Subject: Right-angle fitting for corrugated conduit, size 17

Hello,

We supply cable protection to builders of machines and control cabinets. They need a 90° elbow fitting that leads a corrugated conduit, with its cables, through a sheet wall. We expect to sell 300,000 a year and can pay €0.60 each, packed.

The conduit is nominal size 17 (IEC 61386-23): 21.2 mm outside, 16.2 mm inside, grooves 18.6 mm across at a pitch of 3.5 mm. The wall is 1 to 4 mm thick, with a plain hole of 20.2 to 20.5 mm. The fitting may stand out 40 mm from the wall, and its conduit end may reach 55 mm from the hole's centre. It should weigh no more than 30 g.

Fitters must be able to aim it in any direction, and it must stay there with 20 N sideways on its conduit end. The conduit goes on by hand, with no push above 100 N, and must then hold a pull of 150 N. Only a tool may release it, an ordinary screwdriver if possible, because cables are renewed a few times in a machine's life. A flexible bundle 13 mm across must pass, and nothing inside may cut insulation when cables are pulled.

The machines stand in halls between -25 and +80 °C and are hosed down, sometimes standing in water. We need IP68 with the conduit fitted. Each fitting must arrive complete, with nothing loose in the bag.

The maker is a plastics moulder. It has no collapsing cores, and it assembles by hand.

Please send us a design with your reasons.

Kind regards,
Purchasing, cable protection

**Design reasoning**

## What the brief comes down to

There are two joints, each of which must hold and seal. At the conduit, the load is 150 N outward, and the fitter has only his hands. At the wall, one fitting must suit 1 to 4 mm of sheet and resist 20 N × 47 mm = 0.94 N·m of twist, if the mouth lies 47 mm from the hole's axis. Between them is a tight bend that cables are dragged through.

At 300,000 a year and €0.60, moulded plastic is the natural choice. Zinc has nearly six times the density of polyamide, so a die-cast body would go far beyond 30 g.

## Holding the conduit and the wall

| Question | Option | Verdict |
|---|---|---|
| Conduit | Fingers moulded inside the socket | Must reach about 1 mm into a groove: an undercut that needs a collapsing core or a window at each finger |
| | Screwed compression ring | Needs a second thread and turning beside the wall |
| | Separate clip, pressed in from the side | **Chosen**: one push, and a screwdriver lifts it |
| Wall | Snap-in spigot | Set for 4 mm sheet, it leaves 3 mm of slack on 1 mm sheet, more than a 2 mm gasket can fill |
| | Threaded spigot and nut | **Chosen**: takes any sheet from 1 to 4 mm and clamps in any direction |

M20 x 1.5, the usual gland thread, fits the hole.

## One mould for a bent body

The mould splits in the plane of the bend. Its halves form the thread and the clip's window, so the window must open sideways, parallel to the wall. One core forms the socket, another the spigot's bore. The sealing bore therefore has no seam.

The cores meet in the bend, where cables run over the inner corner. Each core forms half of its round and is stripped from it. At R0.8 the undercut is 0.8 × (1 - cos 45°) = 0.23 mm. At R2 it would be 0.59 mm, which I do not want to strip from stiff polyamide. R0.8 it is, over the middle of the corner.

The spigot's bore narrows from 16 mm at the tip to 15.1 mm inside. This draft also thickens the wall at the thread's root.

## The clip and its grooves

The clip is a C that straddles the conduit. Three ribs, 1 mm thick and 3.5 mm apart, enter neighbouring grooves by 1.15 mm at the crown and 0.9 mm at the sides. Above the conduit's axis, one rib bears on about π × 10.1 × 1 = 32 mm². Even alone it would see 150 / 32 = 4.7 MPa.

The pull goes on into the window's front wall and through two side bridges. Each has about 27 mm² of section, so their mean stress is 150 / 54 = 2.8 MPa even without help from the barrel below. They also stand outside the legs and keep them from spreading.

Two hooks catch 0.55 mm under the bridges. To pass, the legs must spring inward with the conduit in place, so the ribs stand 0.4 mm clear of the groove floors at the sides. I take the legs to turn about a point 12 mm above the axis, and the catches lie 17 mm below it: 0.4 × 17 / 12 = 0.57 mm. That leaves 0.02 mm, on an assumed pivot and nominal sizes, so it isn't shown to be enough. Once conduit and first clips are measured, the side room or the catch may have to change.

The hooks sit toward the clip's rear, so a reversed clip stays more than 5 mm proud. A notch in the rear edge takes the screwdriver.

Bare hooks would yield to fingertips, at an estimated 7.5 N each, and free the clip. The body therefore boxes in each hook with a guard 1.4 mm thick, open only at the bottom, the way the mould draws. The guard reaches 12.5 - 9.8 = 2.7 mm past the hook's tip and leaves 14.1 - 12.1 = 2.0 mm beside it, too little for a fingertip.

## Sealing a corrugated surface

A soft cap goes over the conduit's cut end. With the cap home, its two nose rings lie on crests. The farther-in ring is 1.45 mm thick with its wall and has 1.19 mm of room, a squeeze of 18%; the other gets 13%. The whole cap lies behind the window, so the window needs no seal.

The passage behind the shoulder is 22 mm wide and the conduit only 21.2 mm, so the conduit could push the cap's soft end ring through. Seven ribs carry the stop in to 16.2 mm. They cover 210° and leave the inside of the bend free for cables.

The shoulder also sets the grooves: 1 mm of end ring plus five pitches of 3.5 mm puts a groove under the clip's middle rib, 18.5 mm in front of the shoulder.

## Clamping the wall

The nut is tightened to 3 N·m. With a nut factor of 0.2, the clamp force is 3 / (0.2 × 0.020) = 750 N. At the first loaded thread the spigot has about 64 mm², so it sees 12 MPa.

The spigot is 12.5 mm long. A 2 mm gasket, 4 mm of wall and the 5.8 mm nut take 11.8 mm, so the nut engages fully.

At a friction of 0.2 and a mean radius of 12 mm, the gasket resists 750 × 0.2 × 0.012 = 1.8 N·m, against the 0.94 needed.

## Pieces, materials and processes

| Piece | Material | Process | What it asks of the shape |
|---|---|---|---|
| Elbow body | PA6 | Injection moulding, two sliding cores | Bores that narrow inward, but for the corner's small undercut |
| Locking clip | PA6 | Injection moulding along the legs, three small slides | Ribs along the mould's draw, with draft |
| Sealing cap | TPE | Injection moulding, split jaws round a polished core | Low beads that strip off |
| Flat gasket | NBR rubber | Die cutting | Stock sheet, plain ring |
| Locknut | PA6-GF30 | Injection moulding, unscrewing core | Drafted flats |

PA6 is tough enough for the clip once conditioned in moist air. The nut gets glass fibre so that it creeps less under its lasting load. A moulded nut and a one-piece clip without a metal spring serve the price. Nothing is bought finished; the NBR comes in as sheet.

## Packed as one piece

1. Press the clip into the body until it clicks.
2. Slide the gasket over the spigot.
3. Run the nut on.
4. Push the cap's nose into the mouth, where four soft nibs hold it.

The fitter mounts the elbow, lifts the clip with a screwdriver, puts the cap on the conduit, pushes both home and presses the clip back.

## Check against the brief

| Target | Verdict |
|---|---|
| Wall 1 to 4 mm, hole 20.2 to 20.5 mm | Met; full nut engagement at 4 mm |
| 40 mm from wall | Met: 35.6 mm with the gasket unsqueezed |
| 55 mm from hole's centre | Met: 47 mm, or 54.2 mm as delivered, with the cap in the mouth |
| 30 g | Met: 26 g |
| 13 mm bundle | Met: 15.1 mm at the narrowest |
| Nothing cuts insulation | Missed: the round covers only the middle of the corner. It must run on over both flanks, as far as cables can touch; how the cores strip there has to be worked out. R0.8 itself is tight and is to be tested |
| 150 N pull | To be tested: the pressure on the ribs and the mean stress in the bridges are below 5 MPa, but the pull also bends both, and the spigot, with about 150 N × 20 mm = 3 N·m |
| 20 N sideways | Enough when fresh; to be tested after the rubber and the spigot have relaxed |
| Conduit goes on by hand, pushes below 100 N | Missed by hand alone: the clip arrives latched and takes a screwdriver first. It needs a raised parking position, which isn't in the model yet. The pushes are to be tested; the conduit's is estimated at 50 to 83 N, depending on friction |
| Released only by a tool | To be tested: the guards keep fingertips off both hooks, which leaves the screwdriver in the notch. Whether lifting there draws both hooks in far enough is to be tested with a conduit in place, as the legs have only 0.02 mm to spare |
| IP68, -25 to +80 °C | To be tested, also after ageing, and with water jets, which IP68 alone doesn't cover; I still need the depth and duration of immersion from you |
| Arrives complete | All pieces are on the fitting; the nibs' hold on the cap is to be tested in transport |
| €0.60 | Not costed; few, simply assembled mouldings serve it, but tools, material, moulding, hand work and packing must be priced before release |

Other trade-offs:

- **One pitch only.** Ribs and beads suit 3.5 mm, with the conduit cut in the middle of a groove. I want conduit samples measured before tools are cut.
- **Strain in the clip.** I estimate 1.1% in the arch, close to the 1.2% I allow. The first mouldings must prove it, also over the repeated releases that cable renewals bring.
- **Room beside the elbow.** The clip comes out parallel to the wall and reaches about 35 mm from the conduit's axis, plus space for the screwdriver.

The model below still has the corner's bare flanks and no parking position for the clip. I will not release it for tooling until both are put right.

design.py (build123d, millimetres) builds the pieces and their assembly, and ends with product, the parts list, where each made piece names the folder of its shop programs. Its other words: bodies: what moves as one, the first standing still; joints: a tree, each at 0 in the pose drawn; after: joints that move first; holds_by: the pair that keeps a setting, or hand, or load; stops: copies that meet at the end of a range; order: each copy with the way it comes from, and how far; show: about six seconds of the product at work; stands: false if it is held, hung or bolted down; mounted: what a wall, door or bench holds; comes_out: pulls right out; limbs: a latch, tab or flap that bends as part of its piece; yearly: how many are made in a year; spec: the ratings, loads, sizes and flows of such a product; tools: tool points with their payload.

FILE: design.py
from math import degrees, radians, tan

from build123d import *


DRAFT = 0.6  # degrees
SLOPE = tan(radians(DRAFT))
PLAY = 0.1  # a side, between clip and body

# Corrugated conduit, nominal size 17 (IEC 61386-23)
CONDUIT_D, CONDUIT_BORE = 21.2, 16.2
GROOVE_D, GROOVE_PITCH = 18.6, 3.5

# Elbow body: its origin is where the axes cross; the socket opens to -x, the spigot to -y
MOUTH_X, MOUTH_ROUND, MOUTH_D, LEAD_IN_L = -47, 1.5, 26, 1
COLLAR_D, BARREL_D, NECK_D = 31.4, 28.5, 23.4
BEND_X = -2.5  # centre of the bend's round back
BRIDGE_END_X, BRIDGE_TOP, BRIDGE_BOTTOM = -29, 7.8, -4.8
WINDOW_X, WINDOW_L, WINDOW_W = -36, 8.3, 26
WINDOW_FLOOR, SEAT_SLANT = -3.5, 25  # the clip's seats fall inward, the way its legs swing
SEAT_SLOPE = tan(radians(SEAT_SLANT))
SLOT_W, SLOT_PLAY = 2.8, 0.35  # room for a hook to enter and to bend inward
GUARD_GAP, GUARD_T, GUARD_BOTTOM = 1, 1.4, -12.5  # a box round each hook, open downward, that keeps fingers off
PRY_CHAMFER = 0.8  # behind the clip's notch, for the screwdriver to lie on
ENTRY_D = 24.4  # the bore at the window, whose edges stay clear of the cap's rings
SOCKET_D, SEAL_LEAD_L = 23.8, 1.2  # the sealing bore and the cone that leads into it
SHOULDER_X = -17.5  # the stop that sets grooves under the clip's ribs
STOPS, STOP_W, STOP_ARC = 7, 2, 210  # ribs that carry the shoulder in to the conduit's bore
PASSAGE_D, PASSAGE_X = 22, -3.1  # the back of its bend lies flush with the spigot's bore
FLANGE_D, FLANGE_T, FLANGE_Y = 30, 2, -17.8
FLANGE_CONE, FLANGE_FILLET = 0.1, 0.5  # draft on both faces, and the root behind
THREAD_FILLET = 0.2  # between spigot and flange
THREAD_D, PITCH, THREAD_L = 20, 1.5, 12.5  # gland thread M20 x 1.5 (IEC 60423)
TIP_Y = FLANGE_Y - THREAD_L
SPIGOT_BORE, TIP_CHAMFER = 16, 0.6
SPIGOT_SLOPE = tan(radians(1))  # the bore's draft, which thickens the wall at the thread's root
THROAT_R = 0.8  # the corner that the wires are drawn over, as round as the cores can be stripped from
THROAT_D = 12  # across it
THROAT_X = -SPIGOT_BORE / 2 - (TIP_Y + PASSAGE_D / 2) * SPIGOT_SLOPE - THROAT_R
THROAT_Y = -PASSAGE_D / 2 - (SHOULDER_X + SPIGOT_BORE / 2) * SLOPE - THROAT_R
SEAM = 0.1  # height of the parting line
MARK_D, MARK_DEPTH = 4, 0.3  # ejector pads
MARKS = [(-43, 0, COLLAR_D / 2), (-13, 0, BARREL_D / 2), (0, -12, NECK_D / 2)]
DIMPLE_D, DIMPLE_X, DIMPLE_Z = 1, -33, 0.8  # on the near bridge, over the seam

# Locking clip: its origin is on the conduit's axis, in the middle of the window
CLIP_D, CLIP_L, CLIP_W = 29.2, WINDOW_L - 2 * PLAY, WINDOW_W - 2 * PLAY
CLIP_ROUND = 0.4
BACK_T = 3  # at the crown: the spring that holds the hooks out
CLIP_FLOAT = 0.05  # between its seat and its hooks' catch
LIP_L, LIP_DROP = 1.3, 1.5  # the low front lip that bears on the mouth ring
NOTCH_W, NOTCH_L = 5.5, 1
NOTCH_DEPTH, LEDGE_T, LEDGE_L, LEDGE_SLANT = 2.5, 0.8, 1.5, 35  # a screwdriver gets under the ledge
PANEL_L, PANEL_ARC, PANEL_DEPTH = 5.2, 104, 0.1
PAD_L, PAD_FROM, PAD_ARC = 2.4, 55, 10  # a small recess at each end of the back, in degrees from the crown
RIBS, RIB_T = 3, 1
RIB_LEAD, RIB_TAPER, RIB_TAPER_Z = 0.6, 0.25, -2  # the ribs' ends are bevelled and thinned to find the grooves
CROWN_ROOM = 0.15  # between the ribs and the floors of the grooves
SIDE_ROOM = 0.4  # the same at the sides, for the legs to spring inward
HOOK_L, HOOK_TIP = 5, -9.8
HOOK_X = (CLIP_L - HOOK_L) / 2 - RIB_TAPER  # at the rear, so that the clip fits one way round only
HOOK_T, HOOK_CATCH, HOOK_LAND, HOOK_LEAD = 1.5, 0.55, 0.8, 0.8
HOOK_SLANT = 5  # degrees on the catch, so that a screwdriver frees it

# Sealing cap: along z from its open rim
CAP_L = 14
CAP_OUT = 7.2  # how far it stands out of the mouth when parked
CAP_RIM_D, CAP_RIM_T, CAP_MOUTH_D = 24.1, 0.6, 22.2
CAP_SKIRT_D, CAP_NOSE_D = 23.3, 22.8
RINGS, RING_D, RING_PITCH, RING_W, RING_LAND = 3, 24, 2.5, 0.9, 0.3
RING_LEAD = 30  # degrees, to enter the sealing bore
CAP_END_T = 1  # the ring over the conduit's cut end
NOSE_RING_Z = CAP_L - CAP_END_T - GROOVE_PITCH / 2  # on the conduit's first crest
NIBS, NIB_D, NIB_T = 4, 24.9, 0.6  # soft fins on the nose that grip the mouth's bore
BEADS, BEAD_Z = 2, 6  # inner beads that drop into the conduit's grooves
BEAD_H = 0.6  # more than the sleeve can swell in the bore: the cap comes out with the conduit
CAP_PAD_D, CAP_PAD_H = 5, 0.4  # the gate's pad inside the rim

# Flat gasket
GASKET_D, GASKET_T = 28.5, 2
GASKET_BORE = THREAD_D + 0.2
GASKET_SQUEEZE = 0.35  # at 3 N m on the nut

# Locknut
NUT_AF, NUT_T, NUT_CHAMFER, NUT_LEAD_IN = 26, 5.8, 0.7, 0.8
NUT_GAP = 1.8  # from the gasket, where the panel goes
NUT_MARK_D, NUT_MARK_R, NUT_GATE_D, NUT_GATE_X = 2.4, 12.7, 3.4, 3.5

AXIS_Z = COLLAR_D / 2
NUT_Y = FLANGE_Y - GASKET_T - NUT_GAP
CAP_X = MOUTH_X - CAP_OUT
CAP_TRAVEL = SHOULDER_X - CAP_X - CAP_L
CLIP_LIFT = 25
LEG_Y, LEG_Z = 5, 12  # the whole arch bends; each leg is taken to turn about this point
LEG_BEND = round(degrees(SIDE_ROOM / LEG_Z), 2)  # inward, until the ribs would meet the floors of the grooves


def bent_barrel(d, start_x, bend_x, draft=0):
    """A barrel along x whose end turns toward -y: a quarter ball behind, a mitre in front."""
    r = d / 2 - (bend_x - start_x) * tan(radians(draft))
    with BuildPart() as barrel:
        with BuildSketch(Plane.YZ.offset(bend_x)):
            Circle(r)
        extrude(amount=d)
        split(bisect_by=Plane((bend_x, 0, 0), z_dir=(-1, -1, 0)))
        mirror(about=Plane((bend_x, 0, 0), z_dir=(1, 1, 0)))
        with BuildSketch(Plane.YZ.offset(bend_x)):
            Circle(r)
            split(bisect_by=Plane.YZ)
        revolve(axis=Axis((bend_x, 0, 0), (0, 0, -1)), revolution_arc=90)
        with BuildSketch(Plane.YZ.offset(start_x)):
            Circle(d / 2)
        extrude(amount=bend_x - start_x, taper=draft)
    return barrel.part


def socket_room():
    """Mouth, wide entry, cone, sealing bore, shoulder and the passage into the bend."""
    entry, r, cone_x = ENTRY_D / 2, SOCKET_D / 2, SHOULDER_X - CAP_L
    with BuildPart() as room:
        with BuildSketch():
            Polygon((MOUTH_X, 0), (SHOULDER_X, 0), (SHOULDER_X, r - (CAP_L - SEAL_LEAD_L) * SLOPE), (cone_x + SEAL_LEAD_L, r), (cone_x, entry),
                    (MOUTH_X + LEAD_IN_L, entry + (cone_x - MOUTH_X) * SLOPE), (MOUTH_X, MOUTH_D / 2), align=None)
        revolve(axis=Axis.X)
        add(bent_barrel(PASSAGE_D, SHOULDER_X, PASSAGE_X, DRAFT))
        # Stop ribs with round crests; the inside of the bend stays free for the wires
        with BuildSketch(Plane.YZ.offset(SHOULDER_X)), PolarLocations(PASSAGE_D / 2, STOPS, -STOP_ARC / 2, STOP_ARC, endpoint=True):
            SlotOverall(PASSAGE_D - CONDUIT_BORE, STOP_W)
        extrude(amount=BARREL_D, taper=-DRAFT, mode=Mode.SUBTRACT)
    return room.part


def spigot_room():
    """The spigot's bore, up to where it opens fully into the bend."""
    r, end_y = SPIGOT_BORE / 2, -PASSAGE_D / 4
    with BuildPart() as room:
        with BuildSketch():
            Polygon((0, TIP_Y), (r + TIP_CHAMFER, TIP_Y), (r, TIP_Y + TIP_CHAMFER),
                    (r - (end_y - TIP_Y) * SPIGOT_SLOPE, end_y), (0, end_y), align=None)
        revolve(axis=Axis.Y)
    return room.part


def throat_room():
    """The trough that rounds the inner corner of the bend, from the spigot's bore into the passage."""
    with BuildPart() as room:
        with BuildSketch(Plane.XZ.offset(-THROAT_Y)), Locations((THROAT_X + THROAT_R + THROAT_D / 2, 0)):
            Circle(THROAT_D / 2)
        revolve(axis=Axis((THROAT_X, THROAT_Y, 0), (0, 0, 1)), revolution_arc=90)
    return room.part


def make_elbow_body():
    step = (COLLAR_D - BARREL_D) / 2
    front, end = WINDOW_X - WINDOW_L / 2, BRIDGE_END_X + step
    with BuildPart() as body:
        # Collar, cut back to the mouth ring and two bridges
        with BuildSketch(Plane.YZ.offset(MOUTH_X)):
            Circle(COLLAR_D / 2)
        extrude(amount=end - MOUTH_X)
        fillet(body.edges().sort_by(Axis.X)[0], MOUTH_ROUND)
        chamfer(body.edges().sort_by(Axis.X)[-1], step)
        for ledge, out in ((BRIDGE_TOP, COLLAR_D), (BRIDGE_BOTTOM, -COLLAR_D)):
            with BuildSketch(Plane.XZ):
                Polygon(*[(front + abs(z - WINDOW_FLOOR) * SLOPE, z) for z in (out, ledge)], (0, ledge), (0, out), align=None)
            extrude(amount=COLLAR_D, both=True, mode=Mode.SUBTRACT)
        add(bent_barrel(BARREL_D, front, BEND_X))
        # Guards round the hooks, from the mouth ring to behind the slots
        fore, aft = front - GUARD_T, WINDOW_X + HOOK_X + HOOK_L / 2 + SLOT_PLAY + GUARD_T
        with BuildSketch(Plane.XY.offset(GUARD_BOTTOM)):
            with Locations(((fore + aft) / 2, 0)), GridLocations(0, WINDOW_W, 1, 2):
                Rectangle(aft - fore, 2 * (GUARD_GAP + GUARD_T))
        extrude(amount=-GUARD_BOTTOM, taper=-DRAFT)
        # Seam along collar and barrel
        for d, start, stop in ((COLLAR_D, MOUTH_X + MOUTH_ROUND, BRIDGE_END_X), (BARREL_D, BRIDGE_END_X, BEND_X)):
            with BuildSketch(Plane.YZ.offset(start + SEAM)), GridLocations(d, 0, 2, 1):
                RegularPolygon(SEAM, 4)
            extrude(amount=stop - start - 2 * SEAM)
        # Neck, flange and spigot
        with BuildSketch() as spigot:
            Polygon((0, TIP_Y), (THREAD_D / 2, TIP_Y), (THREAD_D / 2, FLANGE_Y), (FLANGE_D / 2, FLANGE_Y + FLANGE_CONE),
                    (FLANGE_D / 2, FLANGE_Y + FLANGE_T), (NECK_D / 2, FLANGE_Y + FLANGE_T + FLANGE_CONE),
                    (NECK_D / 2, -BARREL_D / 4), (0, -BARREL_D / 4), align=None)
            chamfer(spigot.vertices().group_by(Axis.Y)[0].sort_by(Axis.X)[-1], TIP_CHAMFER)
            fillet(spigot.vertices().group_by(Axis.Y)[-2], FLANGE_FILLET)
            fillet(spigot.vertices().sort_by_distance((THREAD_D / 2, FLANGE_Y))[0], THREAD_FILLET)
        revolve(axis=Axis.Y)
        add(socket_room(), mode=Mode.SUBTRACT)
        add(spigot_room(), mode=Mode.SUBTRACT)
        add(throat_room(), mode=Mode.SUBTRACT)
        add(window_room(), mode=Mode.SUBTRACT)
        # Chamfer for the screwdriver
        with BuildSketch(Plane.XZ), Locations((front + WINDOW_L + (BARREL_D / 2 - WINDOW_FLOOR) * SLOPE, BARREL_D / 2)):
            Polygon((-PRY_CHAMFER, -2 * PRY_CHAMFER), (2 * PRY_CHAMFER, PRY_CHAMFER), (-PRY_CHAMFER, PRY_CHAMFER), align=None)
        extrude(amount=NOTCH_W / 2, both=True, mode=Mode.SUBTRACT)
        # Slots for the hooks, open downward inside the guards
        with BuildSketch(Plane.XY.offset(WINDOW_FLOOR)):
            with Locations((WINDOW_X + HOOK_X, 0)), GridLocations(0, WINDOW_W - SLOT_W, 1, 2):
                Rectangle(HOOK_L + 2 * SLOT_PLAY, SLOT_W)
        extrude(amount=-BARREL_D / 2, taper=-DRAFT, mode=Mode.SUBTRACT)
        with BuildSketch(Plane.XY.offset(BRIDGE_BOTTOM)):
            grown = 2 * (WINDOW_FLOOR - BRIDGE_BOTTOM) * SLOPE
            with Locations((WINDOW_X + HOOK_X, 0)), GridLocations(0, WINDOW_W - SLOT_W + GUARD_GAP, 1, 2):
                Rectangle(HOOK_L + 2 * SLOT_PLAY + grown, SLOT_W + GUARD_GAP + grown)
        extrude(amount=-BARREL_D / 2, taper=-DRAFT, mode=Mode.SUBTRACT)
        # Ejector pads
        with Locations(*MARKS):
            Cylinder(MARK_D / 2, 2 * MARK_DEPTH, mode=Mode.SUBTRACT)
        with Locations((0, FLANGE_Y + FLANGE_T / 2, FLANGE_D / 2)):
            Box(FLANGE_T, 2 * FLANGE_T, MARK_DEPTH, mode=Mode.SUBTRACT)
        with BuildSketch(Plane.XZ.offset(COLLAR_D / 2)), Locations((DIMPLE_X, DIMPLE_Z)):
            Circle(DIMPLE_D / 2)
        extrude(amount=-SEAM, mode=Mode.SUBTRACT)
    return body.part


def window_room():
    """The clip's window, from its two slanted seats upward."""
    with BuildPart() as room:
        with BuildSketch(Plane.XY.offset(WINDOW_FLOOR)):
            with Locations((WINDOW_X, 0)):
                Rectangle(WINDOW_L, WINDOW_W)
        extrude(amount=COLLAR_D / 2 - WINDOW_FLOOR + 1, taper=-DRAFT)
        with BuildSketch(Plane.YZ.offset(WINDOW_X)), Locations((0, WINDOW_FLOOR)):
            Polygon((-WINDOW_W / 2, 0), (0, -WINDOW_W / 2 * SEAT_SLOPE), (WINDOW_W / 2, 0), align=None)
        extrude(amount=WINDOW_L / 2, both=True)
    return room.part


def clip_back():
    """The clip's curved back with the low lip in front, longer than the clip."""
    with BuildPart() as back:
        step = Plane.YZ.offset(LIP_L - CLIP_L / 2)
        with BuildSketch(step):
            Circle(CLIP_D / 2)
        extrude(amount=CLIP_L)
        fillet(back.edges().sort_by(Axis.X)[0], CLIP_ROUND)
        with BuildSketch(step), Locations((0, -LIP_DROP)):
            Circle(CLIP_D / 2)
        extrude(amount=-2 * LIP_L)
        # Shallow panel and the recesses at its ends
        for x, length, start, arc in ((LIP_L / 2, PANEL_L, -PANEL_ARC / 2, PANEL_ARC), (0, PAD_L, PAD_FROM, PAD_ARC),
                                      (0, PAD_L, -PAD_FROM - PAD_ARC, PAD_ARC)):
            with BuildSketch(Plane.XY.rotated((90 + start, 0, 0))), Locations((x, CLIP_D / 2)):
                Rectangle(length, 2 * PANEL_DEPTH)
            revolve(axis=Axis.X, revolution_arc=arc, mode=Mode.SUBTRACT)
    return back.part


def pry_notch(end_x=CLIP_L):
    """The notch in the clip's rear edge and the pocket under its ledge, open as far as end_x."""
    x, top = CLIP_L / 2 - NOTCH_L, CLIP_D / 2
    with BuildPart() as notch:
        with BuildSketch(Plane.XZ), Locations((0, top)):
            Polygon((x, LEDGE_T), (x, -LEDGE_T), (x - LEDGE_L, -LEDGE_T - LEDGE_L * tan(radians(LEDGE_SLANT))),
                    (x - LEDGE_L, -NOTCH_DEPTH), (end_x, -NOTCH_DEPTH - (end_x - x + LEDGE_L) * SLOPE), (end_x, LEDGE_T), align=None)
        extrude(amount=NOTCH_W / 2, both=True)
    return notch.part


def arch(d, crown_room):
    """The room round a diameter of the conduit: a half circle, open downward with draft."""
    r = d / 2 + SIDE_ROOM
    foot = r + CLIP_D * SLOPE
    with BuildSketch() as outline:
        with BuildLine():
            top = CenterArc((0, crown_room - SIDE_ROOM), r, 0, 180)
            Polyline(top @ 1, (-foot, -CLIP_D), (foot, -CLIP_D), top @ 0)
        make_face()
    return outline.sketch


def make_locking_clip():
    side, rib, barb = CLIP_W / 2, GROOVE_D / 2 + SIDE_ROOM, WINDOW_W / 2 + HOOK_CATCH
    heel, catch = WINDOW_FLOOR + CLIP_FLOAT - PLAY * SEAT_SLOPE, BRIDGE_BOTTOM - (barb - side) * tan(radians(HOOK_SLANT))
    toe = heel - (side - rib - RIB_LEAD) * SEAT_SLOPE
    lean, hook_lean = (CLIP_D - RIB_TAPER_Z) * SLOPE, (toe - HOOK_TIP) * SLOPE
    end, gap, hook_front = CLIP_L / 2, (GROOVE_PITCH - RIB_T) / 2, HOOK_X - HOOK_L / 2
    with BuildPart() as clip:
        add(clip_back())
        Box(2 * CLIP_L, CLIP_W, CLIP_D, align=(Align.CENTER, Align.CENTER, Align.MIN), mode=Mode.INTERSECT)
        # Legs, which the bridges back up and whose slanted feet stand on the seats
        with BuildSketch(Plane.YZ):
            Polygon((rib - RIB_LEAD, 0), (rib, toe + RIB_LEAD), (rib + RIB_LEAD, toe), (side, heel), (side, 0), align=None)
            mirror(about=Plane.YZ)
        extrude(amount=CLIP_L, both=True)
        with BuildSketch(Plane.YZ):
            add(arch(GROOVE_D, CROWN_ROOM))
        extrude(amount=CLIP_L, both=True, mode=Mode.SUBTRACT)
        # Hooks with a narrow tip, a long lead-in and a steep catch
        with BuildSketch(Plane.YZ.offset(hook_front)):
            Polygon((side - HOOK_T, 0), (side - HOOK_T - HOOK_TIP * SLOPE, HOOK_TIP), (side - HOOK_LEAD, HOOK_TIP),
                    (barb, BRIDGE_BOTTOM - HOOK_LAND), (barb, catch), (side, BRIDGE_BOTTOM), (side, 0), align=None)
            mirror(about=Plane.YZ)
        extrude(amount=CLIP_L)
        # From the side: drafted faces, tapered feet and the narrower hooks
        with BuildSketch(Plane.XZ):
            Polygon((-end - lean, CLIP_D), (-end, RIB_TAPER_Z), (RIB_TAPER - end, toe), (hook_front, toe), (hook_front + hook_lean, HOOK_TIP),
                    (end - RIB_TAPER - hook_lean, HOOK_TIP), (end - RIB_TAPER, toe), (end, RIB_TAPER_Z), (end + lean, CLIP_D), align=None)
        extrude(amount=CLIP_W, both=True, mode=Mode.INTERSECT)
        # Room for the conduit's crests between the ribs
        with BuildPart(mode=Mode.SUBTRACT):
            with BuildSketch(Plane.XZ), GridLocations(GROOVE_PITCH, 0, RIBS - 1, 1):
                Polygon((lean - gap, CLIP_D), (-gap, RIB_TAPER_Z), (-gap - RIB_TAPER, toe),
                        (gap + RIB_TAPER, toe), (gap, RIB_TAPER_Z), (gap - lean, CLIP_D), align=None)
            extrude(amount=CLIP_W, both=True)
            with BuildSketch(Plane.YZ):
                add(arch(CONDUIT_D, (CLIP_D - CONDUIT_D) / 2 - BACK_T))
            extrude(amount=CLIP_L, both=True, mode=Mode.INTERSECT)
        add(pry_notch(), mode=Mode.SUBTRACT)
    return clip.part


def cap_room():
    """The inside of the cap: a flared mouth, then a slight taper that grips the crests."""
    r, floor = CONDUIT_D / 2, CAP_L - CAP_END_T
    with BuildPart() as room:
        with BuildSketch(Plane.XZ):
            Polygon((0, 0), (CAP_MOUTH_D / 2, 0), (r, BEAD_Z), (r - (floor - BEAD_Z) * SLOPE, floor), (CONDUIT_BORE / 2, floor),
                    (CONDUIT_BORE / 2, CAP_L), (0, CAP_L), align=None)
            with Locations(*[(r, BEAD_Z + i * GROOVE_PITCH) for i in range(BEADS)]):
                Circle(BEAD_H, mode=Mode.SUBTRACT)
        revolve(axis=Axis.Z)
        with BuildSketch(), Locations((CAP_PAD_H - (CAP_MOUTH_D + CAP_PAD_D) / 2, 0)):
            Circle(CAP_PAD_D / 2)
        extrude(amount=BEAD_Z, taper=-DRAFT, mode=Mode.SUBTRACT)
    return room.part


def make_sealing_cap():
    skirt, nose, ring, step = CAP_SKIRT_D / 2, CAP_NOSE_D / 2, RING_D / 2, 2 * RING_PITCH
    rim, lead = CAP_RIM_D / 2, 1 / tan(radians(RING_LEAD))
    with BuildPart() as cap:
        with BuildSketch(Plane.XZ):
            Polygon((0, 0), (rim, 0), (rim, CAP_RIM_T), (skirt, CAP_RIM_T + (rim - skirt) * lead), (skirt, step), (nose, step),
                    (nose, CAP_L), (0, CAP_L), align=None)
            # Sealing rings; the conduit's crests back the two on the nose
            with Locations(*[(0, (i + 1) * RING_PITCH) for i in range(RINGS)], (0, NOSE_RING_Z)):
                Polygon((nose, -RING_W / 2), (ring, -RING_LAND / 2), (ring, RING_LAND / 2),
                        (nose, RING_LAND / 2 + (ring - nose) * lead), align=None)
        revolve(axis=Axis.Z)
        # Seam along the skirt, lower than the rings
        with BuildSketch(), GridLocations(CAP_SKIRT_D, 0, 2, 1):
            RegularPolygon(SEAM, 4)
        extrude(amount=step)
        # Nibs
        with BuildSketch(Plane.XY.offset(CAP_L)), PolarLocations(nose, NIBS, 180 / NIBS):
            SlotOverall(NIB_D - CAP_NOSE_D, NIB_T)
        extrude(amount=-CAP_END_T)
        add(cap_room(), mode=Mode.SUBTRACT)
    return cap.part


def make_flat_gasket():
    with BuildPart() as gasket:
        with BuildSketch():
            Circle(GASKET_D / 2)
            Circle(GASKET_BORE / 2, mode=Mode.SUBTRACT)
        extrude(amount=GASKET_T)
    return gasket.part


def make_locknut():
    with BuildPart() as nut:
        with BuildSketch():
            RegularPolygon(NUT_AF / 2, 6, major_radius=False)
        extrude(amount=NUT_T, taper=DRAFT)
        chamfer(nut.edges().group_by(Axis.Z)[-1], NUT_CHAMFER)
        Hole(THREAD_D / 2)  # M20 x 1.5
        chamfer(nut.edges().filter_by(GeomType.CIRCLE), NUT_LEAD_IN)
        # Ejector pads at every second corner; the gate mark is a recess, and the gate lies on the opposite flat
        with Locations((0, 0, NUT_T)), PolarLocations(NUT_MARK_R, 3):
            Cylinder(NUT_MARK_D / 2, MARK_DEPTH, mode=Mode.SUBTRACT)
        with BuildSketch(Plane.XZ.offset(-NUT_AF / 2)), Locations((NUT_GATE_X, (NUT_T - NUT_CHAMFER) / 2)):
            Circle(NUT_GATE_D / 2)
        extrude(amount=MARK_DEPTH / 2, taper=30, mode=Mode.SUBTRACT)
    return nut.part


if __name__ == "__main__":
    assembly = Compound(children=[
        Location((0, 0, AXIS_Z)) * make_elbow_body(),  # Elbow body-1
        Location((WINDOW_X, 0, AXIS_Z)) * make_locking_clip(),  # Locking clip-1
        Location((CAP_X, 0, AXIS_Z), (0, 90, 0)) * make_sealing_cap(),  # Sealing cap-1
        Location((0, FLANGE_Y, AXIS_Z), (90, 0, 0)) * make_flat_gasket(),  # Flat gasket-1
        Location((0, NUT_Y, AXIS_Z), (90, 0, 0)) * make_locknut(),  # Locknut-1
    ])

NUT_ON, NUT_OFF = 360 * (NUT_GAP + GASKET_SQUEEZE) / PITCH, 360 * (TIP_Y - NUT_Y) / PITCH

product = {
    "name": "90° elbow fitting for corrugated conduit, size 17, M20",
    "yearly": 300000,
    "pieces": {
        "Elbow body": {"folder": "elbow_body", "material": "PA6", "finish": "black plastic",
                       "threads": [{"male": True, "d": THREAD_D, "pitch": PITCH, "from": [0, FLANGE_Y, 0], "to": [0, TIP_Y, 0]}]},
        "Locking clip": {"folder": "locking_clip", "material": "PA6", "finish": "#373436 plastic"},
        "Sealing cap": {"folder": "sealing_cap", "material": "TPE", "finish": "black plastic"},
        "Flat gasket": {"folder": "flat_gasket", "material": "rubber NBR", "finish": "#cfe6e4 plastic"},
        "Locknut": {"folder": "locknut", "material": "PA6-GF30", "finish": "black plastic",
                    "threads": [{"male": False, "d": THREAD_D, "pitch": PITCH, "from": [0, 0, 0], "to": [0, 0, NUT_T]}]},
    },
    "bodies": {"elbow": ["Elbow body-1", "Flat gasket-1"], "clip": ["Locking clip-1"], "cap": ["Sealing cap-1"], "nut": ["Locknut-1"]},
    "limbs": [{"name": name, "of": "Locking clip-1", "at": [WINDOW_X, way * LEG_Y, AXIS_Z + LEG_Z], "axis": [-way, 0, 0], "range": [0, LEG_BEND],
               "box": [[-CLIP_L, min(way * LEG_Y, way * CLIP_W), HOOK_TIP - 1], [CLIP_L, max(way * LEG_Y, way * CLIP_W), CLIP_D]]}
              for name, way in (("near leg", -1), ("far leg", 1))],
    "joints": [
        {"name": "clip", "type": "slide", "on": "elbow", "moves": "clip", "at": [WINDOW_X, 0, AXIS_Z], "axis": [0, 0, 1],
         "range": [0, CLIP_LIFT], "comes_out": True, "after": {"near leg": LEG_BEND, "far leg": LEG_BEND},
         "holds_by": ["Locking clip-1", "Elbow body-1"]},
        # The cap goes home on the end of a conduit; it can also turn, and leaves its parked place with the clip in
        {"name": "cap", "type": "slide", "on": "elbow", "moves": "cap", "at": [MOUTH_X, 0, AXIS_Z], "axis": [1, 0, 0],
         "range": [-CAP_L, CAP_TRAVEL], "comes_out": True, "after": {"near leg": LEG_BEND, "far leg": LEG_BEND, "clip": CLIP_LIFT},
         "holds_by": ["Sealing cap-1", "Elbow body-1"]},
        {"name": "nut", "type": "screw", "on": "elbow", "moves": "nut", "at": [0, NUT_Y, AXIS_Z], "axis": [0, 1, 0],
         "pitch": PITCH, "range": [NUT_OFF, NUT_ON], "comes_out": True},
    ],
    "stops": [
        # The feet of both legs stand on the window's seats
        {"joint": "clip", "at": 0, "between": ["near leg", "Elbow body-1"]},
        {"joint": "cap", "at": CAP_TRAVEL, "between": ["Sealing cap-1", "Elbow body-1"]},
        # In use a panel of 1 to 4 lies between nut and gasket and stops the nut that much sooner
        {"joint": "nut", "at": NUT_ON, "between": ["Locknut-1", "Flat gasket-1"]},
    ],
    "order": [
        {"put": ["Elbow body-1"]},
        {"put": ["Locking clip-1"], "from": [0, 0, 1], "travel": CLIP_LIFT},
        {"put": ["Flat gasket-1"], "from": [0, -1, 0], "travel": THREAD_L + 1},
        {"put": ["Locknut-1"], "from": [0, -1, 0], "travel": THREAD_L},
        {"put": ["Sealing cap-1"], "from": [-1, 0, 0], "travel": CAP_L},
    ],
    "show": [
        {"move": {"nut": NUT_ON}, "seconds": 1.2},
        {"move": {"near leg": LEG_BEND, "far leg": LEG_BEND}, "seconds": 0.4},
        {"move": {"clip": CLIP_LIFT}, "seconds": 1.2},
        {"move": {"cap": CAP_TRAVEL}, "seconds": 1.6},
        {"move": {"clip": 0}, "seconds": 1.2},
        {"move": {"near leg": 0, "far leg": 0}, "seconds": 0.4},
    ],
    "stands": False,
    "mounted": ["Elbow body-1"],
    "spec": {
        "mates": [["Elbow body-1", "gland M20", [0, FLANGE_Y, AXIS_Z], [0, -1, 0]], ["Locknut-1", "M20x1.5"],
                  ["Sealing cap-1", "corrugated conduit size 17"]],
        "swap": {"pull": [0, 0, 1], "grip": "Locking clip-1", "release": "near leg", "live": False, "tools": True},  # both legs
        "ip": 68,  # the aim with the capped conduit home and the nut tight on a panel; as delivered it is open
        "grams": 26, "watts_lost": 0,
        "loads": [{"on": "Locking clip-1", "newtons": 150, "way": [-1, 0, 0], "at": [WINDOW_X, 0, AXIS_Z + (GROOVE_D + CONDUIT_D) / 4]}, {"joint": "nut", "newton_metres": 3}],
    },
}
